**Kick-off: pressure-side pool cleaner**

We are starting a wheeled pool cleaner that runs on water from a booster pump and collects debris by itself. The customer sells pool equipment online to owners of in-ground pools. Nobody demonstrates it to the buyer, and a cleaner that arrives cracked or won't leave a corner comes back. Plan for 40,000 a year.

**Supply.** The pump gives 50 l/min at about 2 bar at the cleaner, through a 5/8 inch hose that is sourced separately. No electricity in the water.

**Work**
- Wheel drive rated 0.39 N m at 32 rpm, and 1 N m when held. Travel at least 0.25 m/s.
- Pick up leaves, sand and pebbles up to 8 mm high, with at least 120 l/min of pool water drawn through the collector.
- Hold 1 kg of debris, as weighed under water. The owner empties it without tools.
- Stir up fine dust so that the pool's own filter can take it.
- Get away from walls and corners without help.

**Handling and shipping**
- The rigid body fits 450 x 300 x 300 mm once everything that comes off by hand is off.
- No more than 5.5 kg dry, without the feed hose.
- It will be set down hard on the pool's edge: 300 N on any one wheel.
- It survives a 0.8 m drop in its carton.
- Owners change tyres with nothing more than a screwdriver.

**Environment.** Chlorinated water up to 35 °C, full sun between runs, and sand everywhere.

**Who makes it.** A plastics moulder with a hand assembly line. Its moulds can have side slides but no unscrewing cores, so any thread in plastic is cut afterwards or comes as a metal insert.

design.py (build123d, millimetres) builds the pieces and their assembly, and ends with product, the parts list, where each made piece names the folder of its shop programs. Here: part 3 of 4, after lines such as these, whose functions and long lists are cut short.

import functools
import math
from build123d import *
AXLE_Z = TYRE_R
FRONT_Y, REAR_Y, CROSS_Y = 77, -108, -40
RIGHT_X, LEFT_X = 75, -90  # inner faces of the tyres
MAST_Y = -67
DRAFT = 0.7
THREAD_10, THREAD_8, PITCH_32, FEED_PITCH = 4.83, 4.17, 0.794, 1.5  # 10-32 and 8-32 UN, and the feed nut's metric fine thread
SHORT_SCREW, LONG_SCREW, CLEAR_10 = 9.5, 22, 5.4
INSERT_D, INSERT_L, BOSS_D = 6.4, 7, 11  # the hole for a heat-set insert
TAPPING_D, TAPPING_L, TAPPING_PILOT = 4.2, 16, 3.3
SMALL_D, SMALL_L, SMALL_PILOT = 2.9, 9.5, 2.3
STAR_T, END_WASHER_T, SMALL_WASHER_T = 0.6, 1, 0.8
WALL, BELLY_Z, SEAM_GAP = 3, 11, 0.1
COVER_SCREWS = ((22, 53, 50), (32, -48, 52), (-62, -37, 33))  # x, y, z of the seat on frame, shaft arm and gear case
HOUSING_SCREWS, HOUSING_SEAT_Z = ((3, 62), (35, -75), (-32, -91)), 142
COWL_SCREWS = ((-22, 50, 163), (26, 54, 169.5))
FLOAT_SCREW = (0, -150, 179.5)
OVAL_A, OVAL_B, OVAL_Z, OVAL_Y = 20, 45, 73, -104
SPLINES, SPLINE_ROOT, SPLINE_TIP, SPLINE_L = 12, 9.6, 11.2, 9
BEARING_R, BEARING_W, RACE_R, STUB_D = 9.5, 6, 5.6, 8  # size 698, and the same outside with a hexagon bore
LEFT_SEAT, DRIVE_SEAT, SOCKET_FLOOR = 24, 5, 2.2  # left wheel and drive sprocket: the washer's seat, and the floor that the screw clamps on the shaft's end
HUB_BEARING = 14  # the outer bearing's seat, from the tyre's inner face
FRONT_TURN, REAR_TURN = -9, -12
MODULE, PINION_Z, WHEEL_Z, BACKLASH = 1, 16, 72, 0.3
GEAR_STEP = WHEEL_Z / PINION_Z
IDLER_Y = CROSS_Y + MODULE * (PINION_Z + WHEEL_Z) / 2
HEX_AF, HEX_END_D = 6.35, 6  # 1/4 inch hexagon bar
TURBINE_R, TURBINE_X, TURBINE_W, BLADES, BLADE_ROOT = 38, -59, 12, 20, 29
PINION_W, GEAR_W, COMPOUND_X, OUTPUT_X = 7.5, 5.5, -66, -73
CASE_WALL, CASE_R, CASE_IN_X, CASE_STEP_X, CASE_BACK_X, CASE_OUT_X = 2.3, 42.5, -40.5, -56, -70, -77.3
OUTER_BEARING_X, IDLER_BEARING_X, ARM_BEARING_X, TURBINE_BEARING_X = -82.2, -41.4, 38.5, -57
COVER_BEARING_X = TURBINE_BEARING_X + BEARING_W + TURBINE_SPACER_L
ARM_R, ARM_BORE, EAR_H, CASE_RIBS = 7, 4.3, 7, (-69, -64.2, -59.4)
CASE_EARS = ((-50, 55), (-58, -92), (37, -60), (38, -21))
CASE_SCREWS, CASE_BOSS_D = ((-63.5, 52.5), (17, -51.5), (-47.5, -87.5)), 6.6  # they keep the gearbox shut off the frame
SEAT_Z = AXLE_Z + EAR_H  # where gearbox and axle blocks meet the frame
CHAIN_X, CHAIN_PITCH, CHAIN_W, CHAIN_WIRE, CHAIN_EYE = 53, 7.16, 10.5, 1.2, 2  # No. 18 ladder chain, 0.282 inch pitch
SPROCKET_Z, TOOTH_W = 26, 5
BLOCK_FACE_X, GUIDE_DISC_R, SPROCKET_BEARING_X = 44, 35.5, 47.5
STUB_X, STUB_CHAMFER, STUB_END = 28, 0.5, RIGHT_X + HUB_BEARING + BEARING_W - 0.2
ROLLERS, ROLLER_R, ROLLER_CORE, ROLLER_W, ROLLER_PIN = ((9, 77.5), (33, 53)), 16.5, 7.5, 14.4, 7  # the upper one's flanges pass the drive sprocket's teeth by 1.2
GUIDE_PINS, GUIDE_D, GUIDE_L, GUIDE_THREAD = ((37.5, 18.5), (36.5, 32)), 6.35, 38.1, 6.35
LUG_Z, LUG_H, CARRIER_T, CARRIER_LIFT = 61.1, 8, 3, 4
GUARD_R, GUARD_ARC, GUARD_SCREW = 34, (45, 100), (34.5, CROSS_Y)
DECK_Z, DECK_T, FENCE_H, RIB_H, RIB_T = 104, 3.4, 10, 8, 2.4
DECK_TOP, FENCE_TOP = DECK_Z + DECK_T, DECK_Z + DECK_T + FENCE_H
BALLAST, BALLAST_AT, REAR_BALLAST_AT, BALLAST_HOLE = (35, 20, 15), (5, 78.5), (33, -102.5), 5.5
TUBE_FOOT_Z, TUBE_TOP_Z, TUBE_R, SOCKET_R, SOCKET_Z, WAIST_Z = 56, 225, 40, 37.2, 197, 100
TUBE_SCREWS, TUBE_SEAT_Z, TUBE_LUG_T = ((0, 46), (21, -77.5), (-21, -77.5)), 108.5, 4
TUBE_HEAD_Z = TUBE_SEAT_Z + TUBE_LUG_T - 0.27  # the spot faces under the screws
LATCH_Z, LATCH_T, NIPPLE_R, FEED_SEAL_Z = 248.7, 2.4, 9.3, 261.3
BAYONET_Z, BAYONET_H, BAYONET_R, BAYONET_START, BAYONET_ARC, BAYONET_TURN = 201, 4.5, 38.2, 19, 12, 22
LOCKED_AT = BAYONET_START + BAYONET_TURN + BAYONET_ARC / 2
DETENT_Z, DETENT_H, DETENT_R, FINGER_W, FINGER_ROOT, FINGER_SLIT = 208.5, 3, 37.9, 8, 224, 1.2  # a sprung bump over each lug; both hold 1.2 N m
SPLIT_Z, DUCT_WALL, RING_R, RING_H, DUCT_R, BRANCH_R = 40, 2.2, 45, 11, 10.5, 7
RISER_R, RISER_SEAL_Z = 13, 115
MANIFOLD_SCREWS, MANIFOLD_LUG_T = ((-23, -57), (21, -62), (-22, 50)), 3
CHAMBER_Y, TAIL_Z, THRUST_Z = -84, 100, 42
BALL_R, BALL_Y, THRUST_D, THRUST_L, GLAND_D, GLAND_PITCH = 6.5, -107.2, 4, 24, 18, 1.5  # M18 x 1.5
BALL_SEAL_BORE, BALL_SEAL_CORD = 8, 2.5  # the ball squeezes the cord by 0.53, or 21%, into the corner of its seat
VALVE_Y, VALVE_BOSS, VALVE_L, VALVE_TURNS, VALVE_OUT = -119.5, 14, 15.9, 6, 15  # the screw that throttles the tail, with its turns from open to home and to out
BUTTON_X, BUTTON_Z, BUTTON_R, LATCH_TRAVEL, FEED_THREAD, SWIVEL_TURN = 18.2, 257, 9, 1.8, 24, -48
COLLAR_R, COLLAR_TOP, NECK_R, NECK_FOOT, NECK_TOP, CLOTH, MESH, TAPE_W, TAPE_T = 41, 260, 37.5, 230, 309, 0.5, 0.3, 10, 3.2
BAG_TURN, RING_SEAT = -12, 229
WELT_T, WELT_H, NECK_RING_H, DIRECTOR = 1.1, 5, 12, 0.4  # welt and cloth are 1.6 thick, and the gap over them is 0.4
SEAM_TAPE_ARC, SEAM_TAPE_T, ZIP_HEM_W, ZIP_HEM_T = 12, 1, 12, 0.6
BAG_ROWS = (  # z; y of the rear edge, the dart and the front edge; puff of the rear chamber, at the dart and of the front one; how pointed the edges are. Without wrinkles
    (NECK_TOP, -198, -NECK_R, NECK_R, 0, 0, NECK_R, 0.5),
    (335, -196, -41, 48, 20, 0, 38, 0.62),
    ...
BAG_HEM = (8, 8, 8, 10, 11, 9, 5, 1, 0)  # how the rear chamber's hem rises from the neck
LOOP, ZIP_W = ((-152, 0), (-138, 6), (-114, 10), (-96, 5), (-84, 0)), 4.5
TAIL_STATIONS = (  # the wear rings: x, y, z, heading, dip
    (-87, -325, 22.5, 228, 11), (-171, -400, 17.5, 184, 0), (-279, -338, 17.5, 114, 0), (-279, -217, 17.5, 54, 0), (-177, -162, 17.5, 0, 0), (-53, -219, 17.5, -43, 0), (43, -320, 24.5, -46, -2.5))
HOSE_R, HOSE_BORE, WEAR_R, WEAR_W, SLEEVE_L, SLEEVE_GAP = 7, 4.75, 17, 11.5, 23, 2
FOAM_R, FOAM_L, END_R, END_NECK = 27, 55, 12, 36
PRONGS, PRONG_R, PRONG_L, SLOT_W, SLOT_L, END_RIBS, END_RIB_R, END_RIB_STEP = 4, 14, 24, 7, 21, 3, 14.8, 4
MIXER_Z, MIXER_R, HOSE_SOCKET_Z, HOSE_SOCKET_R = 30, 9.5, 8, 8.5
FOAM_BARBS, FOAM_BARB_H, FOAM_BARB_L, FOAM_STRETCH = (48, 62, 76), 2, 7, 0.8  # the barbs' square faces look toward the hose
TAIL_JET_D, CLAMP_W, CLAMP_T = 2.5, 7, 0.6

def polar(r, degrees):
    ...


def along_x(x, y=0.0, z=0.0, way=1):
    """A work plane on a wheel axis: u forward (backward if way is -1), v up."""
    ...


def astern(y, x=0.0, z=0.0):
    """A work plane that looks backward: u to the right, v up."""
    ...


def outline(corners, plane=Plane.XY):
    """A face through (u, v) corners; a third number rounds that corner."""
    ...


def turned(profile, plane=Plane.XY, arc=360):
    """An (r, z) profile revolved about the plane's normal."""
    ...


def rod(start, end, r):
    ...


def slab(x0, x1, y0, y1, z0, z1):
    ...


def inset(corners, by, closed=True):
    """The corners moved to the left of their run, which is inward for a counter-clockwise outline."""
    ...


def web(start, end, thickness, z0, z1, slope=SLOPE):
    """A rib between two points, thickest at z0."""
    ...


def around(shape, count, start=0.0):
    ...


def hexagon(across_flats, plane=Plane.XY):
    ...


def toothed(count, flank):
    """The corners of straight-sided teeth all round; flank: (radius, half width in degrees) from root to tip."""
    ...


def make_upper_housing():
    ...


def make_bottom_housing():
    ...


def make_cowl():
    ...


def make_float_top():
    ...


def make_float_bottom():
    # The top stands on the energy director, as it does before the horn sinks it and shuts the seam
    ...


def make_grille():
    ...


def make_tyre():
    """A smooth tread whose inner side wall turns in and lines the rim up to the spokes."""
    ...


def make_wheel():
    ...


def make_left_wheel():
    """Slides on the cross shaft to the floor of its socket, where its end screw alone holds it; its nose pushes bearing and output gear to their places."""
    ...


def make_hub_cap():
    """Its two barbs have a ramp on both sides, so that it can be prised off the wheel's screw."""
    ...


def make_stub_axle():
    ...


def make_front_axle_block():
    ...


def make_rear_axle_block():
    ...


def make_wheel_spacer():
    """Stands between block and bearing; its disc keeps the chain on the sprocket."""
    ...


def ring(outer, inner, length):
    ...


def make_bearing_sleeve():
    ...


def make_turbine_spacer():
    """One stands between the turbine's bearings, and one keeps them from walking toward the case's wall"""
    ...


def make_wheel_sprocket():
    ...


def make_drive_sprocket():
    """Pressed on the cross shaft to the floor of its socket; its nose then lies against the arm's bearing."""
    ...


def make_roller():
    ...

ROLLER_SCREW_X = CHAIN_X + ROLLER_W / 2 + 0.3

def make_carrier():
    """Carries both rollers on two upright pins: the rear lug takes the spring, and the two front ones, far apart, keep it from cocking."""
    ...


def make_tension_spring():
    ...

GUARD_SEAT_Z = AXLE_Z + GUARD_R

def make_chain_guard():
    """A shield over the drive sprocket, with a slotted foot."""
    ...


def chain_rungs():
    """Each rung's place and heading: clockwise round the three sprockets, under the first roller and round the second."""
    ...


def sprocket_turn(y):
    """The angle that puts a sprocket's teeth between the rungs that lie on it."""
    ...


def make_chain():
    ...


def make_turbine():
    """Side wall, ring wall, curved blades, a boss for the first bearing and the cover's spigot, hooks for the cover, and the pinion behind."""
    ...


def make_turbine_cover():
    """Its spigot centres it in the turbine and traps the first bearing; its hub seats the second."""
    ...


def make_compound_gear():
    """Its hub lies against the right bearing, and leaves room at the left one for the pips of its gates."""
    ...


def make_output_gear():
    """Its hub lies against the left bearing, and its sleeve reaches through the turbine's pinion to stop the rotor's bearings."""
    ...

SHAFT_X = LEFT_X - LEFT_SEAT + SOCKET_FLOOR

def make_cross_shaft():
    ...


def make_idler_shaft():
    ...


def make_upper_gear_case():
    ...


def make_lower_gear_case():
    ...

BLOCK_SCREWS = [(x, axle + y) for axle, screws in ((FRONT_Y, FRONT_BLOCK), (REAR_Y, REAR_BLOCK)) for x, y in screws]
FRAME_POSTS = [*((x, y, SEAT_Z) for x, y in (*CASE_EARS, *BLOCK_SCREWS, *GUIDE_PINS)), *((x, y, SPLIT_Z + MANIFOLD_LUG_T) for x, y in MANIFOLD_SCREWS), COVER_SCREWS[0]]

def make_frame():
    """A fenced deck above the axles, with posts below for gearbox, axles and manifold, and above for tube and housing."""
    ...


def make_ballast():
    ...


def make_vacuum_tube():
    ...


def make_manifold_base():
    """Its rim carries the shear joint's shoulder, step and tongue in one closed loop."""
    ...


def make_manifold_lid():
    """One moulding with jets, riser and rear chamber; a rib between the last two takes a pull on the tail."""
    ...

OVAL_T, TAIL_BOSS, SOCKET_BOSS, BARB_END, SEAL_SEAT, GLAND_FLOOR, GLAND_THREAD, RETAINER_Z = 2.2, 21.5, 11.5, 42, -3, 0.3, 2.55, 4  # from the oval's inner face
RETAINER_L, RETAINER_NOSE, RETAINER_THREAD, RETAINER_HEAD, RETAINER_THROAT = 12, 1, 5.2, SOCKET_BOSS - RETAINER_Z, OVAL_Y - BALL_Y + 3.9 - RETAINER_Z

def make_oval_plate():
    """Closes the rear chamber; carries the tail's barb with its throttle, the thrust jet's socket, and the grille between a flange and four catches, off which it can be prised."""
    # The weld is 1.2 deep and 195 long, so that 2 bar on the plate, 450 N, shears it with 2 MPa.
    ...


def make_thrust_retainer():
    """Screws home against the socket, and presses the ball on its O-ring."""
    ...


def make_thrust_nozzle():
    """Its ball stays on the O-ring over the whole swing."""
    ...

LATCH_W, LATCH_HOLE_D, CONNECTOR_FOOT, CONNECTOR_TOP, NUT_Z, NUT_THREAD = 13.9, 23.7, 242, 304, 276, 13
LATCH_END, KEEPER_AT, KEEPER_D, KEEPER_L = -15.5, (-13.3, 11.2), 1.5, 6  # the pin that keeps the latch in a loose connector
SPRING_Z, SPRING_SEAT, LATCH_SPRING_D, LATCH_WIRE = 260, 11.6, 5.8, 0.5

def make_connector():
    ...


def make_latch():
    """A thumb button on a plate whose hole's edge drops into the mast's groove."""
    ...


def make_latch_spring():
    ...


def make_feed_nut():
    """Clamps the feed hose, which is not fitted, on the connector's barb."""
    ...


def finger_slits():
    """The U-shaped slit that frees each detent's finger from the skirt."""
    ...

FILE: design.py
def make_bag_collar():
    """Twists into the tube until the bump on each of its two fingers drops into a notch."""
    skirt, foot, shelf = SOCKET_R - 0.15, BAYONET_Z - 2.5, TUBE_TOP_Z + 0.1
    lug = turned([(skirt - 1, BAYONET_Z), (BAYONET_R, BAYONET_Z + 0.5), (BAYONET_R, BAYONET_Z + BAYONET_H), (skirt - 1, BAYONET_Z + BAYONET_H)], arc=BAYONET_ARC)
    bump = Solid.extrude(outline([(skirt - 0.5, -1.8), (DETENT_R, -0.4), (DETENT_R, 0.4), (skirt - 0.5, 1.8)], Plane.XY.offset(DETENT_Z)), (0, 0, DETENT_H))
    with BuildPart() as collar:
        revolve(outline([(skirt - 2.2, foot), (skirt - 0.7, foot), (skirt - 0.12, foot + 1.2), (skirt + 0.22, shelf), (COLLAR_R - 1.2, shelf), (COLLAR_R - 1.1, shelf + 2), (COLLAR_R - 0.1, shelf + 2.1), (COLLAR_R + 0.25, COLLAR_TOP),
                         (NECK_R + CLOTH + 0.3, COLLAR_TOP), (NECK_R + CLOTH, RING_SEAT), (skirt - 1.9, RING_SEAT)], Plane.XZ), Axis.Z)
        add(around(lug, 2, -BAYONET_ARC / 2) + around(bump, 2))
        add(finger_slits(), mode=Mode.SUBTRACT)
    return collar.part


def make_neck_ring():
    """Its lip traps the neck's welt, and its foot is welded to the collar's ledge"""
    # It stands on its energy director, as it does before the horn sinks it
    bore, foot, lip, top, base = SOCKET_R - 2.1, NECK_R - WELT_T - 0.1, NECK_FOOT + WELT_H, RING_SEAT + NECK_RING_H, RING_SEAT + DIRECTOR
    middle = (bore + foot) / 2
    director = [(middle - 0.4, base), (middle - 0.1, RING_SEAT), (middle + 0.1, RING_SEAT), (middle + 0.4, base)]
    with BuildPart() as part:
        revolve(outline([(bore, base), *director, (foot - 0.06, base), (foot, lip), (NECK_R - 0.1, lip), (NECK_R + 0.15, lip + 1), (NECK_R + 0.22, top), (bore + 0.4, top)], Plane.XZ), Axis.Z)
    return part.part


def make_neck_welt():
    """A thick tape sewn round inside the neck's foot"""
    return ring(NECK_R, NECK_R - WELT_T, WELT_H)


def make_seam_tape():
    """Sewn over the two edges of the neck, which butt at the rear."""
    r, low, high = NECK_R + CLOTH, COLLAR_TOP + 0.5, NECK_TOP - TAPE_W
    with BuildPart() as strip:
        add(turned([(r, low), (r + SEAM_TAPE_T, low), (r + SEAM_TAPE_T, high), (r, high)], arc=SEAM_TAPE_ARC).rotate(Axis.Z, -90 - SEAM_TAPE_ARC / 2))
    return strip.part


def make_bag_neck():
    with BuildPart() as neck:
        revolve(outline([(NECK_R, NECK_FOOT), (NECK_R + CLOTH, NECK_FOOT), (NECK_R + CLOTH, NECK_TOP), (NECK_R, NECK_TOP)], Plane.XZ), Axis.Z)
    return neck.part


def bag_rows(cloth, hand=1):
    """Rows of points over the rear and the front chamber, on the cloth's inner face or, with its thickness, the outer."""
    rows = []
    for k, (z, rear, dart, front, rear_puff, dart_puff, front_puff, power) in enumerate(BAG_ROWS):
        shares = [0.4 * (1 - math.cos(math.pi * n / 8)) + 0.2 * n / 8 for n in range(9)]
        swell = lambda u, puff, floor, power: floor + (puff - floor) * max(4 * u * (1 - u), 0) ** power
        edge = dart - cloth * (k < 2)
        back = [Vector(hand * (0.05 + cloth + swell(u, rear_puff, dart_puff * (u > 0.5), 0.9 + 0.7 * u)), rear + (edge - rear) * u, z + hem * max(1 - k / 3, 0)) for u, hem in zip(shares, BAG_HEM)]
        fore = [Vector(hand * (0.05 + cloth + swell(u, front_puff, dart_puff * (u < 0.5), power)), edge + (front + cloth - edge) * u, z) for u in shares]
        rows.append((back, fore))
    return rows


def cloth_skin(rows):
    return Shell.make_loft([Wire([Edge.make_spline(run, parameters=list(range(len(run)))) for run in row]) for row in rows])


def hems(skin):
    """The free edges of a cloth: rear and front of the bottom, zip edge, front edge, rear and front of the top."""
    rear, front = skin.faces().sort_by(Axis.Y)
    (rear_low, *rear_sides, rear_top), (front_low, *front_sides, front_top) = rear.edges().sort_by(Axis.Z), front.edges().sort_by(Axis.Z)
    return rear_low, front_low, min(rear_sides, key=lambda e: e.center().Y), max(front_sides, key=lambda e: e.center().Y), rear_top, front_top


def between(rows_a, rows_b):
    a, b = cloth_skin(rows_a), cloth_skin(rows_b)
    return Solid(Shell([*a.faces(), *b.faces(), *(Face.make_surface_from_curves(p, q) for p, q in zip(hems(a), hems(b)))])).fix()


def bag_panel(hand):
    with BuildPart() as panel:
        add(between(bag_rows(0, hand), bag_rows(MESH, hand)))
    return panel.part


def make_right_bag_panel():
    return bag_panel(1)


def make_left_bag_panel():
    return bag_panel(-1)


def hem_points(edge, start, count=14):
    points = [edge.position_at(k / count) for k in range(count + 1)]
    points = [(p.Y, p.Z) for p in points]
    return points if math.dist(points[0], start) < math.dist(points[-1], start) else points[::-1]


def tape(line, width, thickness):
    """A folded tape along a line in the bag's middle plane; it lies to the left of its run."""
    with BuildPart() as strip:
        extrude(Face(Wire([*(edges := [Edge.make_spline([(0, *p) for p in run]) for run in (line, inset(line, width, closed=False))]), *(Edge.make_line(edges[0] @ t, edges[1] @ t) for t in (0, 1))])), thickness / 2, both=True)
    return strip.part


@functools.cache
def bag_hems():
    return hems(cloth_skin(bag_rows(MESH)))


def make_top_binding():
    """Runs along the top and down the front to the neck."""
    _, _, _, front, _, _ = bag_hems()
    z, rear, _, corner = BAG_ROWS[-1][:4]
    top = [(rear - ZIP_W + (corner - 12 - rear + ZIP_W) * k / 10, z) for k in range(11)]
    with BuildPart() as binding:
        add(tape(top + hem_points(front, (corner, z), 20), TAPE_W, TAPE_T))
        split(bisect_by=Plane.XY.offset(NECK_TOP))
    return binding.part


def make_bottom_binding():
    line = hem_points(bag_hems()[0], (0, NECK_TOP))
    return tape([(line[0][0] - 4, line[0][1]), *line[1:-1], (line[-1][0] - ZIP_W, line[-1][1])], TAPE_W, TAPE_T)


def make_neck_binding():
    with BuildPart() as binding:
        revolve(outline([(NECK_R + CLOTH, NECK_TOP - TAPE_W), (NECK_R + 1.8, NECK_TOP - TAPE_W, 0.6), (NECK_R + 1.8, NECK_TOP, 0.6), (NECK_R + CLOTH, NECK_TOP)], Plane.XZ), Axis.Z)
    return binding.part


def make_bag_loop():
    z = BAG_ROWS[-1][0] + TAPE_W
    with BuildPart() as strap:
        add(tape([(y, z + rise) for y, rise in LOOP], -4, TAPE_W * 0.8))
        add(make_top_binding(), mode=Mode.SUBTRACT)
        split(bisect_by=Plane.XY.offset(z))
    return strap.part


def make_zip():
    line = hem_points(bag_hems()[2], (0, NECK_TOP))
    y, z = line[0]
    with BuildPart() as closure:
        add(tape(line, ZIP_W, 4))
        add([slab(1, 5, y - ZIP_W - 1, y - 0.2, z + 1, z + 11), slab(3.4, 4.6, y - ZIP_W - 0.5, y + 0.5, z - 16, z + 6)])  # slider and pull
        add(rod((0, y - 2.2, z - 13), (6, y - 2.2, z - 13), 1.4), mode=Mode.SUBTRACT)
        add(slab(-3, 3, y - 12, y + 12, z - 5, z + 0.4), mode=Mode.SUBTRACT)
    return closure.part


def zip_hem(hand):
    """A tape sewn flat on a panel, along the zip."""
    line = hem_points(bag_hems()[2], (0, NECK_TOP))
    ends = [(y, z + way * 5) for (y, z), way in ((line[0], -1), (line[-1], 1))]
    with BuildPart() as hem:
        add(between(bag_rows(MESH, hand), bag_rows(MESH + ZIP_HEM_T, hand)))
        add(tape(inset([ends[0], *line[1:-1], ends[1]], -1.5, closed=False), 1.5 - ZIP_HEM_W, 80), mode=Mode.INTERSECT)
    return hem.part


def make_right_zip_hem():
    return zip_hem(1)


def make_left_zip_hem():
    return zip_hem(-1)


# ================================================================ tail
STATION_L = WEAR_W / 2 + SLEEVE_GAP + SLEEVE_L  # the hose runs straight this far to each side of a wear ring
HOSE_START, END_SOCKET, END_GAP = OVAL_Y - TAIL_BOSS - 0.2, 22, WEAR_W / 2 + 1


def station(x, y, z, heading, dip):
    level, fall = polar(1, dip)
    return Plane((x, y, z), x_dir=(*polar(1, heading + 90), 0), z_dir=(*polar(level, heading), -fall))


def make_tail_hose():
    planes = [station(*s) for s in TAIL_STATIONS]
    straights = [Edge.make_line((0, HOSE_START, TAIL_Z), (0, OVAL_Y - BARB_END - 1, TAIL_Z))]
    straights += [Edge.make_line(p.origin - p.z_dir * STATION_L, p.origin + p.z_dir * (END_GAP + END_SOCKET if p is planes[-1] else STATION_L)) for p in planes]
    path = [straights[0]]
    for a, b in zip(straights, straights[1:]):
        middle = [(-15, -187, 78), (-42, -252, 47)] if a is straights[0] else []
        path += [Edge.make_spline([a @ 1, *middle, b @ 0], tangents=[a % 1, b % 0]), b]
    with BuildPart() as hose:
        with BuildSketch(astern(HOSE_START, 0, TAIL_Z)):
            Circle(HOSE_R)
            Circle(HOSE_BORE, mode=Mode.SUBTRACT)
        sweep(path=Wire(path))
    return hose.part


def make_wear_ring():
    half, bore = WEAR_W / 2, HOSE_R + 0.3
    side = [(bore + 0.1, half), (9.2, half), (9.5, 1.6), (11.5, 1.6), (11.8, half, 1.2), (WEAR_R, half - 0.4, 3.9)]
    with BuildPart() as part:
        revolve(outline([(bore, 0), *side, *((r, -z, *round_) for r, z, *round_ in side[::-1])], Plane.XZ), Axis.Z)
    return part.part


def make_tail_collar():
    """Six flats at the end toward the wear ring, and a round nose."""
    with BuildPart() as collar:
        revolve(outline([(0, 0), (10, 0), (10.8, 1), (10.5, 15, 14), (HOSE_R + 1.1, SLEEVE_L), (0, SLEEVE_L)], Plane.XZ), Axis.Z)
        extrude(hexagon(19.6), SLEEVE_L, taper=DRAFT, mode=Mode.INTERSECT)
        revolve(outline([(0, 0), (HOSE_R + 0.15, 0), (HOSE_R - 0.12, SLEEVE_L), (0, SLEEVE_L)], Plane.XZ), Axis.Z, mode=Mode.SUBTRACT)
    return collar.part


END_L, JET_Z, FIRST_RIB_Z = END_NECK + FOAM_L + 1, END_SOCKET + 2.2, END_NECK - END_RIB_STEP * (END_RIBS - 1)


def prong_slots():
    slot = outline([(-SLOT_W / 2 - 0.3, -1), (SLOT_W / 2 + 0.3, -1), (SLOT_W / 2, SLOT_L, SLOT_W / 2 - 0.2), (-SLOT_W / 2, SLOT_L, SLOT_W / 2 - 0.2)], along_x(HOSE_SOCKET_R + 1))
    return around(Solid.extrude(slot, (PRONG_R - HOSE_SOCKET_R, 0, 0)), PRONGS, 180 / PRONGS)


def mixing_tube():
    """The room that the jet blows into."""
    return turned([(0, JET_Z), (HOSE_SOCKET_R, JET_Z), (HOSE_SOCKET_R + 0.06, MIXER_Z), (MIXER_R, MIXER_Z), (MIXER_R + 0.6, END_L), (0, END_L)])


def make_tail_end():
    """Four prongs and a ribbed neck round a socket that squeezes the hose on a barb, and a barbed tube that carries the scrubber."""
    jet = TAIL_JET_D / 2
    ribs = [p for z in range(FIRST_RIB_Z, END_NECK + 1, END_RIB_STEP) for p in ((END_RIB_R, z - 2.2, 0.6), (END_RIB_R, z - 0.6, 0.6), (END_R + 0.2, z), (END_R + 0.2, z + 1.2))][:-2]
    teeth = [p for z in FOAM_BARBS for p in ((END_R, z), (END_R + FOAM_BARB_H, z + 0.1), (END_R + FOAM_BARB_H, z + 0.7), (END_R, z + FOAM_BARB_L))]
    shell = [(END_R + 0.25, 0), (PRONG_R - 0.25, 0, 0.8), (PRONG_R, PRONG_L + 0.6), *ribs, (END_R, END_NECK), *teeth, (END_R, END_L), (0, END_L), (0, MIXER_Z), (MIXER_R, MIXER_Z), (END_R, PRONG_L)]
    barb = [(HOSE_BORE + 0.4, END_SOCKET), (HOSE_BORE + 0.2, 10.2), (HOSE_BORE + 0.4, 10), (HOSE_BORE - 0.4, 6), (3.3, 6), (2.9, END_SOCKET - 3), (jet, END_SOCKET), (jet, JET_Z)]
    with BuildPart() as fitting:
        revolve(outline(shell, Plane.XZ), Axis.Z)
        revolve(outline([(HOSE_SOCKET_R, JET_Z), (HOSE_SOCKET_R - 0.2, HOSE_SOCKET_Z), (HOSE_R + 0.1, HOSE_SOCKET_Z), (HOSE_R - 0.1, END_SOCKET), *barb], Plane.XZ), Axis.Z)
        add(around(web((HOSE_R + 0.4, 0), (PRONG_R - 1, 0), 2, MIXER_Z, HOSE_SOCKET_Z + 1, 0.01) & turned([(0, 0), (PRONG_R - 1, 0), (PRONG_R - 1, PRONG_L), (MIXER_R + 1, MIXER_Z), (0, MIXER_Z)]), PRONGS))
        add([mixing_tube(), *prong_slots()], mode=Mode.SUBTRACT)
    return fitting.part


def make_scrubber():
    with BuildPart() as foam:
        revolve(outline([(END_R - FOAM_STRETCH + 0.3, 0), (FOAM_R - 0.8, 0, 6), (FOAM_R, FOAM_L / 2), (FOAM_R - 0.8, FOAM_L, 9), (END_R - FOAM_STRETCH - 0.3, FOAM_L)], Plane.XZ), Axis.Z)
    return foam.part


# ================================================================ standard parts
def pan_screw(d, length, head_d, head_h, point=0.0):
    with BuildPart() as screw:
        tip = [(0.3, -length), (d / 2, -length + point)] if point else [(d / 2 - 0.5, -length), (d / 2, -length + 0.5)]
        revolve(outline([(0, -length), *tip, (d / 2, 0), (head_d / 2, 0), (head_d / 2, head_h * 0.55), (head_d * 0.3, head_h), (0, head_h)], Plane.XZ), Axis.Z)
        with Locations((0, 0, head_h)):
            Box(head_d * 0.5, d * 0.2, head_h, mode=Mode.SUBTRACT)
            Box(d * 0.2, head_d * 0.5, head_h, mode=Mode.SUBTRACT)
    return screw.part


def make_long_screw():
    with BuildPart() as screw:
        add(pan_screw(THREAD_10, LONG_SCREW, 9.4, 3.3).moved(Pos(0, 0, STAR_T)))
        Cylinder(4.9, STAR_T, align=(Align.CENTER, Align.CENTER, Align.MIN))
    return screw.part


def make_guide_pin():
    with BuildPart() as pin:
        revolve(outline([(0, -GUIDE_THREAD), (THREAD_10 / 2, -GUIDE_THREAD), (THREAD_10 / 2, 0), (GUIDE_D / 2, 0), (GUIDE_D / 2, GUIDE_L), (4.75, GUIDE_L), (4.75, GUIDE_L + 4.75), (0, GUIDE_L + 4.75)], Plane.XZ), Axis.Z)
        extrude(hexagon(3.2, Plane.XY.offset(GUIDE_L + 4.75)), -2.5, mode=Mode.SUBTRACT)
    return pin.part


def make_thumb_screw():
    with BuildPart() as screw:
        extrude(outline(toothed(18, ((4.6, 7), (5, 3)))), 4)
        revolve(outline([(0, -VALVE_L), (THREAD_10 / 2 - 0.5, -VALVE_L), (THREAD_10 / 2, 0.5 - VALVE_L), (THREAD_10 / 2, 0), (0, 0)], Plane.XZ), Axis.Z)
    return screw.part


def make_hose_clamp():
    """A stepless band with its ear pinched shut."""
    r = HOSE_R - 0.25
    with BuildPart() as clamp:
        with BuildSketch():
            Circle(r + CLAMP_T)
            add(outline([(-1.2, r - 1), (1.2, r - 1), (1.2, r + 1.4), (3.6, r + 1.4, 1.2), (3.6, r + 4.4, 1.2), (-3.6, r + 4.4, 1.2), (-3.6, r + 1.4, 1.2), (-1.2, r + 1.4)]))
            Circle(r, mode=Mode.SUBTRACT)
            with Locations((0, r + 2.9)):
                SlotOverall(6, 1.8, mode=Mode.SUBTRACT)
        extrude(amount=CLAMP_W)
    return clamp.part


def make_hex_race():
    with BuildPart() as race:
        Cylinder(RACE_R, BEARING_W, align=(Align.CENTER, Align.CENTER, Align.MIN))
        extrude(hexagon(HEX_AF - 0.03), BEARING_W, mode=Mode.SUBTRACT)  # a light press on the bar
    return race.part


def make_outer_race():
    with BuildPart() as race:
        revolve(outline([(RACE_R + 0.05, 0.4), (8.2, 0.4), (8.2, 0), (BEARING_R, 0, 0.3), (BEARING_R, BEARING_W, 0.3), (8.2, BEARING_W), (8.2, BEARING_W - 0.4), (RACE_R + 0.05, BEARING_W - 0.4)], Plane.XZ), Axis.Z)
    return race.part


def o_ring(bore, cord):
    with BuildPart() as seal:
        Torus((bore + cord) / 2, cord / 2)
    return seal.part


# ================================================================ places
def on_axis(x, y, turn=0.0, z=AXLE_Z, way=1):
    return along_x(x, y, z, way).location * Rot(0, 0, way * turn)


def from_below(x, y, z):
    return Pos(x, y, z) * Rot(180, 0, 0)


def clocked(y, wanted):
    """The angles of a wheel's sprocket, in mesh with the chain, and of the wheel on its splines, nearest to the one wanted."""
    pairs = [(s, s + 360 / SPLINES * round((wanted - s) * SPLINES / 360)) for s in (sprocket_turn(y) + 360 * k / SPROCKET_Z for k in range(SPROCKET_Z))]
    return min(pairs, key=lambda pair: abs(pair[1] - wanted))


def copies(name, *numbers):
    return [f"{name}-{n}" for n in numbers]


def put(names, way=None, travel=30):
    names = [names] if isinstance(names, str) else list(names)
    return {"put": names, "from": list(way), "travel": travel} if way else {"put": names}


def male(d, length, pitch=PITCH_32):
    return [{"male": True, "d": d, "pitch": pitch, "from": [0, 0, 0], "to": [0, 0, -length]}]


def thread(is_male, d, pitch, start, end):
    return {"male": is_male, "d": d, "pitch": pitch, "from": list(start), "to": list(end)}


def made(name, material, finish, **more):
    return {name: {"folder": name.lower().replace(" ", "_"), "material": material, "finish": finish, **more}}


def bought(name, sold_as, material, finish, grams, **more):
    return {name: {"bought": sold_as, "material": material, "finish": finish, "grams": grams, **more}}


if __name__ == "__main__":
    shaft_turn = sprocket_turn(CROSS_Y)
    idler_turn = 180 / PINION_Z - GEAR_STEP * shaft_turn
    turbine_turn = 180 / PINION_Z - GEAR_STEP * idler_turn
    right = [(y, *clocked(y, wanted)) for y, wanted in ((FRONT_Y, FRONT_TURN), (REAR_Y, REAR_TURN))]
    wheel_places = [on_axis(RIGHT_X, y, turn) for y, _, turn in right] + [on_axis(LEFT_X, CROSS_Y, shaft_turn, way=-1)]
    hex_bearings = [on_axis(OUTER_BEARING_X, CROSS_Y, shaft_turn), on_axis(ARM_BEARING_X, CROSS_Y, shaft_turn), on_axis(TURBINE_BEARING_X, CROSS_Y, shaft_turn),
                    on_axis(OUTER_BEARING_X, IDLER_Y, idler_turn), on_axis(IDLER_BEARING_X, IDLER_Y, idler_turn), on_axis(COVER_BEARING_X, CROSS_Y, shaft_turn)]
    wheel_bearings = [on_axis(x, y) for y in (FRONT_Y, REAR_Y) for x in (SPROCKET_BEARING_X, RIGHT_X + HUB_BEARING)]
    shaft_ends = [place * Pos(0, 0, HUB_BEARING + BEARING_W) for place in wheel_places[:2]] + [on_axis(LEFT_X - LEFT_SEAT, CROSS_Y, way=-1), on_axis(CHAIN_X + DRIVE_SEAT, CROSS_Y)]
    long_screws = [from_below(x, y, AXLE_Z - EAR_H) for x, y in (*CASE_EARS, *BLOCK_SCREWS)] + [from_below(*BALLAST_AT, DECK_Z - BALLAST[2]), Pos(*REAR_BALLAST_AT, FENCE_TOP + BALLAST[2])]
    short_screws = [*(Pos(x, y, TUBE_HEAD_Z) for x, y in TUBE_SCREWS), *(from_below(x, y, HOUSING_SEAT_Z - 3) for x, y in HOUSING_SCREWS),
                    *(from_below(x, y, SPLIT_Z) for x, y in MANIFOLD_SCREWS), *(from_below(x, y, z - 3) for x, y, z in COVER_SCREWS)]
    inserts = [*(("Frame-1", from_below(*post)) for post in (*FRAME_POSTS, (*BALLAST_AT, DECK_Z))),
               *(("Frame-1", Pos(x, y, TUBE_SEAT_Z)) for x, y in TUBE_SCREWS), ("Frame-1", Pos(*REAR_BALLAST_AT, FENCE_TOP)),
               *(("Lower gear case-1", from_below(*seat)) for seat in COVER_SCREWS[1:]),
               *(("Upper housing-1", from_below(x, y, HOUSING_SEAT_Z)) for x, y in HOUSING_SCREWS), ("Oval plate-1", from_below(0, VALVE_Y, TAIL_Z - VALVE_BOSS))]
    rings = [station(*s).location for s in TAIL_STATIONS]
    collars = [place * side * Pos(0, 0, WEAR_W / 2 + SLEEVE_GAP) for place in rings for side in (Rot(180, 0, 0), Rot(0, 0, 0))][:-1]
    bag, swivel, spring_at = Rot(0, 0, BAG_TURN), Pos(0, MAST_Y, 0) * Rot(0, 0, SWIVEL_TURN), (*GUIDE_PINS[0], LUG_Z + LUG_H)

    tyre, wheel, hub_cap, wheel_sprocket, roller = make_tyre(), make_wheel(), make_hub_cap(), make_wheel_sprocket(), make_roller()
    stub_axle, wheel_spacer, bearing_sleeve, wear_ring, tail_collar = make_stub_axle(), make_wheel_spacer(), make_bearing_sleeve(), make_wear_ring(), make_tail_collar()
    hex_race, round_race, outer_race, guide_pin = make_hex_race(), ring(RACE_R, STUB_D / 2, BEARING_W), make_outer_race(), make_guide_pin()
    long_screw, short_screw, end_screw = make_long_screw(), pan_screw(THREAD_10, SHORT_SCREW, 9.4, 3.3), pan_screw(THREAD_8, SHORT_SCREW, 8.1, 2.9)
    tapping_screw, small_screw = pan_screw(TAPPING_D, TAPPING_L, 8, 3.5, 3.4), pan_screw(SMALL_D, SMALL_L, 5.5, 2.4, 2.3)
    end_washer, small_washer = ring(7.9, 2.2, END_WASHER_T), ring(4.5, 1.6, SMALL_WASHER_T)
    brass_insert = extrude(Circle(INSERT_D / 2) - Circle(THREAD_10 / 2), -INSERT_L)
    ballast, turbine_spacer, keeper = make_ballast(), make_turbine_spacer(), extrude(Circle(KEEPER_D / 2), KEEPER_L)

    assembly = Compound(children=[
        make_frame(),  # Frame-1
        Pos(*BALLAST_AT, DECK_Z - BALLAST[2]) * ballast,  # Ballast-1
        Pos(*REAR_BALLAST_AT, FENCE_TOP) * Rot(0, 0, 90) * ballast,  # Ballast-2
        make_vacuum_tube(),  # Vacuum tube-1
        make_upper_housing(),  # Upper housing-1
        make_bottom_housing(),  # Bottom housing-1
        make_cowl(),  # Cowl-1
        make_float_top(),  # Float top-1
        make_float_bottom(),  # Float bottom-1
        make_grille(),  # Grille-1
        make_manifold_base(),  # Manifold base-1
        make_manifold_lid(),  # Manifold lid-1
        make_oval_plate(),  # Oval plate-1
        Pos(0, MAST_Y, RISER_SEAL_Z) * o_ring(22.5, 2),  # Riser seal-1
        astern(OVAL_Y - SEAL_SEAT - BALL_SEAL_CORD / 2, 0, THRUST_Z).location * o_ring(BALL_SEAL_BORE, BALL_SEAL_CORD),  # Ball seal-1
        astern(BALL_Y, 0, THRUST_Z).location * make_thrust_nozzle(),  # Thrust nozzle-1
        astern(OVAL_Y - RETAINER_Z, 0, THRUST_Z).location * make_thrust_retainer(),  # Thrust retainer-1
        from_below(0, VALVE_Y, TAIL_Z - VALVE_BOSS - VALVE_TURNS * PITCH_32) * make_thumb_screw(),  # Thumb screw-1
        make_upper_gear_case(),  # Upper gear case-1
        make_lower_gear_case(),  # Lower gear case-1
        on_axis(SHAFT_X, CROSS_Y, shaft_turn) * make_cross_shaft(),  # Cross shaft-1
        on_axis(OUTPUT_X, CROSS_Y, shaft_turn) * make_output_gear(),  # Output gear-1
        on_axis(OUTER_BEARING_X, IDLER_Y, idler_turn) * make_idler_shaft(),  # Idler shaft-1
        on_axis(COMPOUND_X, IDLER_Y, idler_turn) * make_compound_gear(),  # Compound gear-1
        on_axis(TURBINE_X, CROSS_Y, turbine_turn) * make_turbine(),  # Turbine-1
        on_axis(TURBINE_X + TURBINE_W, CROSS_Y, turbine_turn) * make_turbine_cover(),  # Turbine cover-1
        *[on_axis(x + BEARING_W, CROSS_Y) * turbine_spacer for x in (TURBINE_BEARING_X, COVER_BEARING_X)],  # Turbine spacer
        *[place * hex_race for place in hex_bearings],  # Gear bearing inner
        *[place * outer_race for place in hex_bearings],  # Gear bearing outer

        on_axis(CHAIN_X, CROSS_Y, shaft_turn) * make_drive_sprocket(),  # Drive sprocket-1
        *[on_axis(CHAIN_X, y, turn) * wheel_sprocket for y, turn, _ in right],  # Wheel sprocket
        on_axis(CHAIN_X, 0, z=0) * make_chain(),  # Chain-1
        make_chain_guard(),  # Chain guard-1
        make_carrier(),  # Carrier-1
        *[on_axis(CHAIN_X, y, z=z) * roller for y, z in ROLLERS],  # Roller
        *[from_below(x, y, SEAT_Z) * guide_pin for x, y in GUIDE_PINS],  # Guide pin
        Pos(spring_at) * make_tension_spring(),  # Tension spring-1
        Pos(0, FRONT_Y, AXLE_Z) * make_front_axle_block(),  # Front axle block-1
        Pos(0, REAR_Y, AXLE_Z) * make_rear_axle_block(),  # Rear axle block-1
        *[on_axis(STUB_X, y) * stub_axle for y, _, _ in right],  # Stub axle
        *[on_axis(BLOCK_FACE_X, y) * wheel_spacer for y, _, _ in right],  # Wheel spacer
        *[on_axis(SPROCKET_BEARING_X + BEARING_W, y) * bearing_sleeve for y, _, _ in right],  # Bearing sleeve
        *[place * round_race for place in wheel_bearings],  # Wheel bearing inner
        *[place * outer_race for place in wheel_bearings],  # Wheel bearing outer
        *[place * wheel for place in wheel_places[:2]],  # Wheel
        wheel_places[2] * make_left_wheel(),  # Left wheel-1
        *[place * tyre for place in wheel_places],  # Tyre
        *[place * hub_cap for place in wheel_places],  # Hub cap
        Pos(0, MAST_Y, FEED_SEAL_Z) * o_ring(15.6, 1.8),  # Feed seal-1
        swivel * make_connector(),  # Connector-1
        swivel * make_latch(),  # Latch-1
        swivel * Pos(*KEEPER_AT, LATCH_Z + (LATCH_T - KEEPER_L) / 2) * keeper,  # Keeper pin-1
        swivel * on_axis(SPRING_SEAT, 0, z=SPRING_Z) * make_latch_spring(),  # Latch spring-1
        swivel * Pos(0, 0, NUT_Z) * make_feed_nut(),  # Feed nut-1
        Rot(0, 0, LOCKED_AT) * make_bag_collar(),  # Bag collar-1
        bag * make_neck_ring(),  # Neck ring-1
        bag * make_bag_neck(),  # Bag neck-1
        bag * Pos(0, 0, NECK_FOOT) * make_neck_welt(),  # Neck welt-1
        bag * make_seam_tape(),  # Seam tape-1
        bag * make_right_bag_panel(),  # Right bag panel-1
        bag * make_left_bag_panel(),  # Left bag panel-1
        bag * make_top_binding(),  # Top binding-1
        bag * make_bottom_binding(),  # Bottom binding-1
        bag * make_neck_binding(),  # Neck binding-1
        bag * make_bag_loop(),  # Bag loop-1
        bag * make_zip(),  # Zip-1
        bag * make_right_zip_hem(),  # Right zip hem-1
        bag * make_left_zip_hem(),  # Left zip hem-1
        make_tail_hose(),  # Tail hose-1
        astern(OVAL_Y - BARB_END + CLAMP_W + 6, 0, TAIL_Z).location * make_hose_clamp(),  # Hose clamp-1
        *[place * wear_ring for place in rings],  # Wear ring
        *[place * tail_collar for place in collars],  # Tail collar
        rings[-1] * Pos(0, 0, END_GAP) * make_tail_end(),  # Tail end-1
        rings[-1] * Pos(0, 0, END_GAP + END_NECK) * make_scrubber(),  # Scrubber-1
        *[place * brass_insert for _, place in inserts],  # Insert
        *[place * long_screw for place in long_screws],  # Long screw
        *[place * short_screw for place in short_screws],  # Short screw
        *[place * end_washer for place in shaft_ends],  # End washer
        *[place * Pos(0, 0, END_WASHER_T) * end_screw for place in shaft_ends],  # End screw
        *[from_below(x, y, z - WALL) * tapping_screw for x, y, z in (*COWL_SCREWS, FLOAT_SCREW)],  # Tapping screw
        Pos(*GUARD_SCREW, GUARD_SEAT_Z + 2.05) * tapping_screw,  # Tapping screw-4
        *[on_axis(ROLLER_SCREW_X, y, z=z) * small_washer for y, z in ROLLERS],  # Roller washer
        *[on_axis(ROLLER_SCREW_X + SMALL_WASHER_T, y, z=z) * small_screw for y, z in ROLLERS],  # Roller screw
        *[Pos(x, y, AXLE_Z + CASE_WALL) * small_screw for x, y in CASE_SCREWS],  # Case screw
    ])

    UP, DOWN, RIGHT, LEFT, AFT, AHEAD = (0, 0, 1), (0, 0, -1), (1, 0, 0), (-1, 0, 0), (0, -1, 0), (0, 1, 0)
    BLUE, SILVER, GREY, BLACK, STEEL = "#0b3fa8 plastic", "#b9bbbe plastic", "#a9abae plastic", "black plastic", "stainless steel"
    on_button = lambda x, z: list((swivel * Pos(x, 0, z)).position)
    push = [*polar(-1, SWIVEL_TURN), 0]
    tail_way = tuple(station(*TAIL_STATIONS[-1]).z_dir)
    gear_bearing = lambda n: [f"Gear bearing inner-{n}", f"Gear bearing outer-{n}"]
    wheel_bearing = lambda n: [f"Wheel bearing inner-{n}", f"Wheel bearing outer-{n}"]
    hinge = lambda name, y, z=AXLE_Z, on="frame", x=CHAIN_X: {"name": name, "type": "hinge", "on": on, "moves": name, "at": [x, y, z], "axis": LEFT}
    on_chain = lambda name, copy, **more: {"follows": name, "drive": "left wheel", "between": [copy, "Drive sprocket-1"], "belt": "Chain-1", **more}
    cloth, zip_hems = ["Right bag panel-1", "Left bag panel-1"], ["Right zip hem-1", "Left zip hem-1"]
    inserts_in = lambda part: [f"Insert-{n}" for n, (host, _) in enumerate(inserts, 1) if host == part]
    under_deck, detents = len(FRAME_POSTS) + 1, (("front detent", 1), ("rear detent", -1))
    tail_jet = list((rings[-1] * Pos(0, 0, END_GAP + END_NECK)).position)

    # There are no electrics. The supply is the booster pump's water, about 2 bar and 50 l/min, down the mast into the manifold:
    # three 3.2 mm jets up the vacuum tube, a 2.5 mm jet at the turbine, the 4 mm thrust jet and, past its throttle screw, the tail. Stopping the pump stops all of them.
    product = {
        "name": "Pressure-side pool cleaner",
        "yearly": 40000,
        "pieces": {
            **made("Frame", "PBT-GF30", BLACK),
            **made("Ballast", "stainless steel 316", STEEL),
            **made("Vacuum tube", "PC", SILVER),
            **made("Upper housing", "PC", BLUE),
            **made("Bottom housing", "ASA", GREY),
            **made("Cowl", "ASA", SILVER),
            **made("Float top", "ASA", SILVER),
            **made("Float bottom", "ASA", SILVER),
            **made("Grille", "ASA", GREY),
            **made("Manifold base", "PBT-GF30", BLACK),
            **made("Manifold lid", "PBT-GF30", BLACK),
            **made("Oval plate", "PBT-GF30", BLUE, threads=[thread(False, GLAND_D, GLAND_PITCH, (0, OVAL_Y - SOCKET_BOSS, THRUST_Z), (0, OVAL_Y - GLAND_THREAD, THRUST_Z))]),
            **made("Thrust nozzle", "acetal (POM)", BLACK),
            **made("Thrust retainer", "acetal (POM)", BLACK, threads=[thread(True, GLAND_D, GLAND_PITCH, (0, 0, RETAINER_NOSE), (0, 0, RETAINER_THREAD))]),
            **made("Upper gear case", "PBT-GF30", BLACK),
            **made("Lower gear case", "PBT-GF30", BLACK),
            **made("Cross shaft", "stainless steel 316", STEEL),
            **made("Idler shaft", "stainless steel 316", STEEL),
            **made("Output gear", "acetal (POM)", BLACK),
            **made("Compound gear", "acetal (POM)", BLACK),  # nylon would swell in the pool and jam
            **made("Turbine", "acetal (POM)", BLACK),
            **made("Turbine cover", "acetal (POM)", BLACK),
            **made("Turbine spacer", "acetal (POM)", "white plastic"),
            **made("Drive sprocket", "acetal (POM)", BLACK),
            **made("Wheel sprocket", "acetal (POM)", BLACK),
            **made("Chain guard", "acetal (POM)", BLACK),
            **made("Carrier", "PBT-GF30", BLACK),
            **made("Roller", "acetal (POM)", BLACK),
            **made("Tension spring", "stainless steel 316", STEEL),
            **made("Front axle block", "PBT-GF30", BLACK),
            **made("Rear axle block", "PBT-GF30", BLACK),
            **made("Stub axle", "stainless steel 316", STEEL),
            **made("Wheel spacer", "PBT-GF30", BLACK),
            **made("Bearing sleeve", "acetal (POM)", "white plastic"),
            **made("Wheel", "PC", SILVER),
            **made("Left wheel", "PC", SILVER),
            **made("Tyre", "rubber EPDM", "black rubber"),
            **made("Hub cap", "ASA", "#0d55c8 plastic"),
            **made("Connector", "PBT-GF30", BLACK, threads=[thread(True, FEED_THREAD, FEED_PITCH, (0, 0, NUT_Z), (0, 0, NUT_Z + NUT_THREAD))]),
            **made("Latch", "acetal (POM)", "#c4c5c7 plastic"),
            **made("Latch spring", "stainless steel 316", STEEL),
            **made("Feed nut", "ASA", BLACK, threads=[thread(False, FEED_THREAD, FEED_PITCH, (0, 0, 0), (0, 0, NUT_THREAD))]),
            **made("Bag collar", "ASA", "#0a2f8f plastic"),
            **made("Neck ring", "ASA", BLACK),
            **made("Bag neck", "fabric", "black fabric"),
            **made("Right bag panel", "fabric", "white fabric"),
            **made("Left bag panel", "fabric", "white fabric"),
            **made("Wear ring", "PVC", "#0f56a8 plastic"),
            **made("Tail collar", "ASA", SILVER),
            **made("Tail end", "ASA", "#0f56a8 plastic"),
            **made("Scrubber", "foam", "#303030 foam"),
            **bought("Top binding", "polyester binding tape 20 mm, folded", "fabric", "#0a64d8 fabric", 3),
            **bought("Bottom binding", "polyester binding tape 20 mm, folded, short length", "fabric", "#0a64d8 fabric", 1),
            **bought("Neck binding", "polyester binding tape 10 mm", "fabric", "#0a64d8 fabric", 1),
            **bought("Neck welt", "polyester webbing 5 x 1.1 mm", "fabric", "black fabric", 1),
            **bought("Seam tape", "polyester tape 8 mm, black", "fabric", "black fabric", 0.3),
            **bought("Right zip hem", "polyester tape 15 mm, white", "fabric", "#dcdcdc fabric", 1),
            **bought("Left zip hem", "polyester tape 15 mm, white, second length", "fabric", "#dcdcdc fabric", 1),
            **bought("Bag loop", "polyester webbing 8 mm", "fabric", "#0a64d8 fabric", 1),
            **bought("Zip", "nylon coil zip No. 5, 260 mm", "fabric", "black fabric", 6),
            **bought("Tail hose", "soft TPE hose 3/8 inch bore x 14 mm, 1.08 m", "TPE", "#141414 plastic", 99, tube=2 * HOSE_R),
            **bought("Hose clamp", "stainless stepless ear clamp 13.2 to 15.7, band 7 x 0.6", "stainless steel 316", STEEL, 2),
            **bought("Chain", f"stainless ladder chain No. 18, {len(chain_rungs())} links", "stainless steel 316", STEEL, 30),
            **bought("Gear bearing inner", "acetal ball bearing 19 x 6 with glass balls, 1/4 inch hexagon bore", "acetal (POM)", "#2a62c8 plastic", 1),
            **bought("Gear bearing outer", "acetal ball bearing 19 x 6 with glass balls, 1/4 inch hexagon bore", "acetal (POM)", "white plastic", 1.5),
            **bought("Wheel bearing inner", "acetal ball bearing 698 with glass balls", "acetal (POM)", "white plastic", 1),
            **bought("Wheel bearing outer", "acetal ball bearing 698 with glass balls", "acetal (POM)", "white plastic", 1.5),
            **bought("Riser seal", "O-ring 22.5 x 2 EPDM", "rubber EPDM", "black rubber", 0.3),
            **bought("Ball seal", f"O-ring {BALL_SEAL_BORE} x {BALL_SEAL_CORD} EPDM", "rubber EPDM", "black rubber", 0.2),
            **bought("Feed seal", "O-ring 15.6 x 1.8 EPDM", "rubber EPDM", "black rubber", 0.2),
            **bought("Guide pin", "stainless shoulder screw 1/4 x 1-1/2, 10-32, with nylon patch", "stainless steel 316", STEEL, 13, threads=male(THREAD_10, GUIDE_THREAD)),
            **bought("Insert", "knurled brass heat-set insert 10-32 x 7, 7.1 over the knurl, for a 6.4 hole", "brass C360", "brass", 0.9, threads=[thread(False, THREAD_10, PITCH_32, (0, 0, 0), (0, 0, -INSERT_L))]),
            **bought("Long screw", "stainless pan head sems screw 10-32 x 7/8 with captive star washer", "stainless steel 316", STEEL, 4.5, threads=male(THREAD_10, LONG_SCREW - STAR_T)),
            **bought("Short screw", "stainless pan head screw 10-32 x 3/8", "stainless steel 316", STEEL, 2.7, threads=male(THREAD_10, SHORT_SCREW)),
            **bought("End screw", "stainless pan head screw 8-32 x 3/8 with nylon patch", "stainless steel 316", STEEL, 1.9, threads=male(THREAD_8, SHORT_SCREW)),
            **bought("Thumb screw", "stainless knurled thumb screw 10-32 x 5/8 with nylon patch", "stainless steel 316", STEEL, 4.5, threads=male(THREAD_10, VALVE_L)),
            **bought("Keeper pin", "stainless grooved pin ISO 8740 1.5 x 6", "stainless steel 316", STEEL, 0.1),
            **bought("End washer", "stainless washer No. 8 x 5/8", "stainless steel 316", STEEL, 1.4),
            **bought("Roller washer", "stainless washer ISO7093 M3", "stainless steel 316", STEEL, 0.3),
            "Tapping screw": {"bought": "TAPPING 4.2x16", "finish": STEEL, "material": "stainless steel 316"},
            **{name: {"bought": "TAPPING 2.9x9.5", "finish": STEEL, "material": "stainless steel 316"} for name in ("Roller screw", "Case screw")},
        },
        "bodies": {
            "frame": ["Frame-1"],
            "left wheel": ["Cross shaft-1", "Output gear-1", *copies("Turbine spacer", 1, 2), "Drive sprocket-1", "Left wheel-1", "Tyre-3", "Hub cap-3", *copies("Gear bearing inner", 1, 2, 3, 6), *copies("End washer", 3, 4), *copies("End screw", 3, 4)],
            "compound gear": ["Idler shaft-1", "Compound gear-1", *copies("Gear bearing inner", 4, 5)],
            "turbine": ["Turbine-1", "Turbine cover-1", *copies("Gear bearing outer", 3, 6)],
            "front wheel": ["Wheel-1", "Wheel sprocket-1", "Tyre-1", "Hub cap-1", *copies("Wheel bearing outer", 1, 2)],
            "rear wheel": ["Wheel-2", "Wheel sprocket-2", "Tyre-2", "Hub cap-2", *copies("Wheel bearing outer", 3, 4)],
            "tensioner": ["Carrier-1", *copies("Roller washer", 1, 2), *copies("Roller screw", 1, 2)],
            "upper roller": ["Roller-1"],
            "lower roller": ["Roller-2"],
            "thrust jet": ["Thrust nozzle-1"],
            "tail throttle": ["Thumb screw-1"],
            "feed swivel": ["Connector-1", "Feed nut-1"],
            "latch": ["Latch-1", "Keeper pin-1"],
            **{f"wear ring {n}": [f"Wear ring-{n}"] for n in range(1, len(rings) + 1)},
            "bag": ["Bag collar-1", "Neck ring-1", "Bag neck-1", *cloth, "Top binding-1", "Bottom binding-1", "Neck binding-1", "Neck welt-1", "Seam tape-1", "Bag loop-1", "Zip-1", *zip_hems],
        },
        "joins": [
            *([f"Insert-{n}", host, "press"] for n, (host, _) in enumerate(inserts, 1)),  # pressed in hot, so that the boss melts into the knurl
            ["Cowl-1", "Float top-1", "glue"],  # the float is fixed in the cowl
            ["Keeper pin-1", "Latch-1", "press"],
            ["Float top-1", "Float bottom-1", "weld"], ["Manifold lid-1", "Manifold base-1", "weld"], ["Oval plate-1", "Manifold lid-1", "weld"],
            ["Grille-1", "Oval plate-1", "snap"],
            ["Front axle block-1", "Stub axle-1", "overmould"], ["Rear axle block-1", "Stub axle-2", "overmould"],
            *([hub, "Cross shaft-1", "press"] for hub in ("Output gear-1", "Drive sprocket-1")), ["Compound gear-1", "Idler shaft-1", "press"], ["Turbine cover-1", "Turbine-1", "snap"],
            *([f"Gear bearing inner-{n}", shaft, "press"] for n, shaft in enumerate(["Cross shaft-1"] * 3 + ["Idler shaft-1"] * 2 + ["Cross shaft-1"], 1)),
            ["Gear bearing outer-3", "Turbine-1", "press"], ["Gear bearing outer-6", "Turbine cover-1", "press"],
            *([f"Wheel bearing outer-{n}", seat, "press"] for n, seat in enumerate(("Wheel sprocket-1", "Wheel-1", "Wheel sprocket-2", "Wheel-2"), 1)),
            *([f"{part}-{n}", rim, how] for n, rim in enumerate(("Wheel-1", "Wheel-2", "Left wheel-1"), 1) for part, how in (("Tyre", "press"), ("Hub cap", "snap"))),  # the tyres are stretched over the rims
            ["Neck ring-1", "Bag collar-1", "weld"], ["Neck ring-1", "Bag neck-1", "press"], ["Bag neck-1", "Bag collar-1", "press"], [*cloth, "sew"], ["Bag loop-1", "Top binding-1", "sew"],
            *([strip, "Bag neck-1", "sew"] for strip in ("Neck binding-1", "Neck welt-1", "Seam tape-1")), *([hem, panel, "sew"] for hem, panel in zip(zip_hems, cloth)),
            *([panel, edge, "sew"] for panel in cloth for edge in ("Bag neck-1", "Top binding-1", "Bottom binding-1", "Zip-1")),
            ["Tail hose-1", "Oval plate-1", "press"], ["Hose clamp-1", "Tail hose-1", "clamp"], ["Tail end-1", "Tail hose-1", "press"], ["Scrubber-1", "Tail end-1", "press"],
            *([f"Tail collar-{k + 1}", "Tail hose-1", "press"] for k in range(len(collars))),
        ],
        "joints": [
            hinge("left wheel", CROSS_Y, x=OUTER_BEARING_X), hinge("compound gear", IDLER_Y, x=COMPOUND_X), hinge("turbine", CROSS_Y, x=TURBINE_BEARING_X),
            hinge("front wheel", FRONT_Y), hinge("rear wheel", REAR_Y),
            {"name": "tensioner", "type": "slide", "on": "frame", "moves": "tensioner", "at": spring_at, "axis": UP, "range": [0, CARRIER_LIFT]},
            hinge("upper roller", *ROLLERS[0], on="tensioner"), hinge("lower roller", *ROLLERS[1], on="tensioner"),
            {"name": "thrust jet", "type": "ball", "on": "frame", "moves": "thrust jet", "at": [0, BALL_Y, THRUST_Z], "axis": AFT, "range": [-12, 12], "holds_by": ["Ball seal-1", "Thrust nozzle-1"]},
            {"name": "tail throttle", "type": "screw", "on": "frame", "moves": "tail throttle", "at": [0, VALVE_Y, TAIL_Z - VALVE_BOSS], "axis": UP, "pitch": PITCH_32, "range": [-360 * VALVE_OUT, 360 * VALVE_TURNS], "comes_out": True},
            {"name": "feed swivel", "type": "hinge", "on": "frame", "moves": "feed swivel", "at": [0, MAST_Y, FEED_SEAL_Z], "axis": UP},
            {"name": "latch", "type": "slide", "on": "feed swivel", "moves": "latch", "at": [0, MAST_Y, LATCH_Z], "axis": push, "range": [0, LATCH_TRAVEL]},
            *({"name": f"wear ring {n}", "type": "hinge", "on": "frame", "moves": f"wear ring {n}", "at": s[:3], "axis": list(station(*s).z_dir), "slack": True} for n, s in enumerate(TAIL_STATIONS, 1)),
            {"name": "bag", "type": "hinge", "on": "frame", "moves": "bag", "at": [0, 0, BAYONET_Z], "axis": UP, "range": [-BAYONET_TURN, 0], "holds_by": ["Bag collar-1", "Vacuum tube-1"]},
        ],
        "limbs": [{"name": name, "of": "Bag collar-1", "box": [[way * SOCKET_R - 4, -(FINGER_W + FINGER_SLIT) / 2, DETENT_Z - 0.8], [way * SOCKET_R + 4, (FINGER_W + FINGER_SLIT) / 2, FINGER_ROOT - 0.2]],
                   "at": [*polar(way * (SOCKET_R - 1), LOCKED_AT), FINGER_ROOT - 0.2], "axis": [*polar(way, LOCKED_AT + 90), 0], "range": [0, 3.5]} for name, way in detents],
        "followers": [{"joint": name, "between": ["Bag collar-1", "Vacuum tube-1"], "toward": -1} for name, _ in detents],
        "stops": [
            {"joint": "tensioner", "at": 0, "between": ["Roller-1", "Chain-1"]},  # both rollers lie on the new chain, and follow it 4.7 mm further as it wears
            {"joint": "tensioner", "at": CARRIER_LIFT, "between": ["Carrier-1", "Frame-1"]},
            {"joint": "latch", "at": 0, "between": ["Latch-1", "Vacuum tube-1"]}, {"joint": "latch", "at": LATCH_TRAVEL, "between": ["Latch-1", "Connector-1"]},
            {"joint": "tail throttle", "at": 360 * VALVE_TURNS, "between": ["Thumb screw-1", *inserts_in("Oval plate-1")]},
            *({"joint": "bag", "at": at, "between": ["Bag collar-1", "Vacuum tube-1"]} for at in (-BAYONET_TURN, 0)),
        ],
        "couples": [
            {"follows": "compound gear", "drive": "left wheel", "ratio": -GEAR_STEP, "between": ["Compound gear-1", "Output gear-1"]},
            {"follows": "turbine", "drive": "compound gear", "ratio": -GEAR_STEP, "between": ["Turbine-1", "Compound gear-1"]},
            on_chain("front wheel", "Wheel sprocket-1"), on_chain("rear wheel", "Wheel sprocket-2"), on_chain("upper roller", "Roller-1", crossed=True), on_chain("lower roller", "Roller-2"),
        ],
        "springs": [
            {"copy": "Tension spring-1", "from": ["tensioner", spring_at], "to": ["frame", [*GUIDE_PINS[0], SEAT_Z]]},
            {"copy": "Latch spring-1", "from": ["feed swivel", on_button(SPRING_SEAT, SPRING_Z)], "to": ["latch", on_button(BUTTON_X, SPRING_Z)]},
        ],
        # The turbine's jet, 0.088 l/s at 18 m/s on a 33 mm arm, gives 0.052 N m at stall. At 650 rpm 0.024 N m must remain of it, although the flooded rotor churns water.
        # Through 20.25 to 1 at 80% that is 0.85 N m at stall and 0.39 N m at 32 rpm. The 1 N m when held depends on curved blades that throw part of the jet back; both ratings are to be tested. No controller sets the speed
        "drives": [{"joint": "left wheel", "by": ["Lower gear case-1", "Turbine-1"], "rated": 0.39, "peak": 1, "speed": 192, "brake": False}],
        "tools": [{"on": "Bottom housing-1", "at": [0, 0, BELLY_Z], "payload_kg": 1}],
        "rolls": {"along": AHEAD, "wheels": [["front wheel", "Tyre-1"], ["rear wheel", "Tyre-2"], ["left wheel", "Tyre-3"]], "driven_by": "left wheel"},
        "order": [
            {"group": "rotor", "steps": [put("Turbine-1"), put(gear_bearing(3), RIGHT), put("Turbine cover-1", RIGHT), put("Turbine spacer-1", RIGHT), put(gear_bearing(6), RIGHT)]},
            {"group": "wheel 3", "steps": [put("Left wheel-1"), put("Tyre-3", RIGHT, 70)]},
            {"group": "idler", "steps": [put("Idler shaft-1"), put("Compound gear-1", LEFT), put(gear_bearing(4), LEFT), put(gear_bearing(5), RIGHT)]},
            {"group": "gear train", "steps": [put("Cross shaft-1"), put("Output gear-1", LEFT, 60), put(gear_bearing(1), LEFT, 40), put("@wheel 3", LEFT, 60), put("End washer-3", LEFT), put("End screw-3", LEFT),
                                              put("@rotor", RIGHT, 130), put("Turbine spacer-2", RIGHT, 110), put(gear_bearing(2), RIGHT), put("@idler", AHEAD, 50)]},  # one gripper holds both shafts in mesh
            {"group": "gearbox", "steps": [put("Lower gear case-1"), put(inserts_in("Lower gear case-1"), DOWN, 12), put("@gear train", UP, 50), put("Upper gear case-1", UP, 50), put(copies("Case screw", 1, 2, 3), UP, 12)]},
            *({"group": f"axle {n}", "steps": [put(f"Stub axle-{n}"), put(block, LEFT)]} for n, block in enumerate(("Front axle block-1", "Rear axle block-1"), 1)),
            *({"group": f"sprocket {n}", "steps": [put(f"Wheel sprocket-{n}"), put(wheel_bearing(2 * n - 1), LEFT)]} for n in (1, 2)),
            {"group": "tensioner", "steps": [put("Carrier-1"), put("Tension spring-1", UP)]},
            # The endless chain is laid slack round the three sprockets and the lower roller in a nest. The upper roller draws it taut, and the nest, which holds the carrier up, slides all five onto their axles.
            {"group": "chain drive", "steps": [put("Drive sprocket-1"), put("@sprocket 1", LEFT), put("@sprocket 2", LEFT), put("Roller-2", LEFT), {"put": ["Chain-1"], "in_place": "wound"}, put("Roller-1", (0, -0.2, 1), 50)]},
            {"group": "float", "steps": [put("Float bottom-1"), put("Float top-1", UP)]},
            {"group": "top", "steps": [put("Upper housing-1"), put(inserts_in("Upper housing-1"), DOWN, 12), put("@float", UP, 40), put("Cowl-1", UP, 130), put(copies("Tapping screw", 1, 2, 3), DOWN)]},
            {"group": "manifold", "steps": [put("Manifold lid-1"), put("Manifold base-1", DOWN), put("Oval plate-1", AFT), put(inserts_in("Oval plate-1"), DOWN, 12), put("Thumb screw-1", DOWN, 14),
                                            put("Ball seal-1", AFT), put("Thrust nozzle-1", AFT), put("Thrust retainer-1", AFT), put("Riser seal-1", UP)]},
            *({"group": f"wheel {n}", "steps": [put(f"Wheel-{n}"), put(f"Tyre-{n}", LEFT, 70), put(wheel_bearing(2 * n), RIGHT)]} for n in (1, 2)),
            {"group": "tail", "steps": [put("Tail hose-1"),
                                        {"put": ["Hose clamp-1", *copies("Wear ring", *range(1, len(rings) + 1)), *copies("Tail collar", *range(1, len(collars) + 1))], "along": "Tail hose-1"},
                                        put("Tail end-1", tail_way), put("Scrubber-1", tail_way, 70)]},
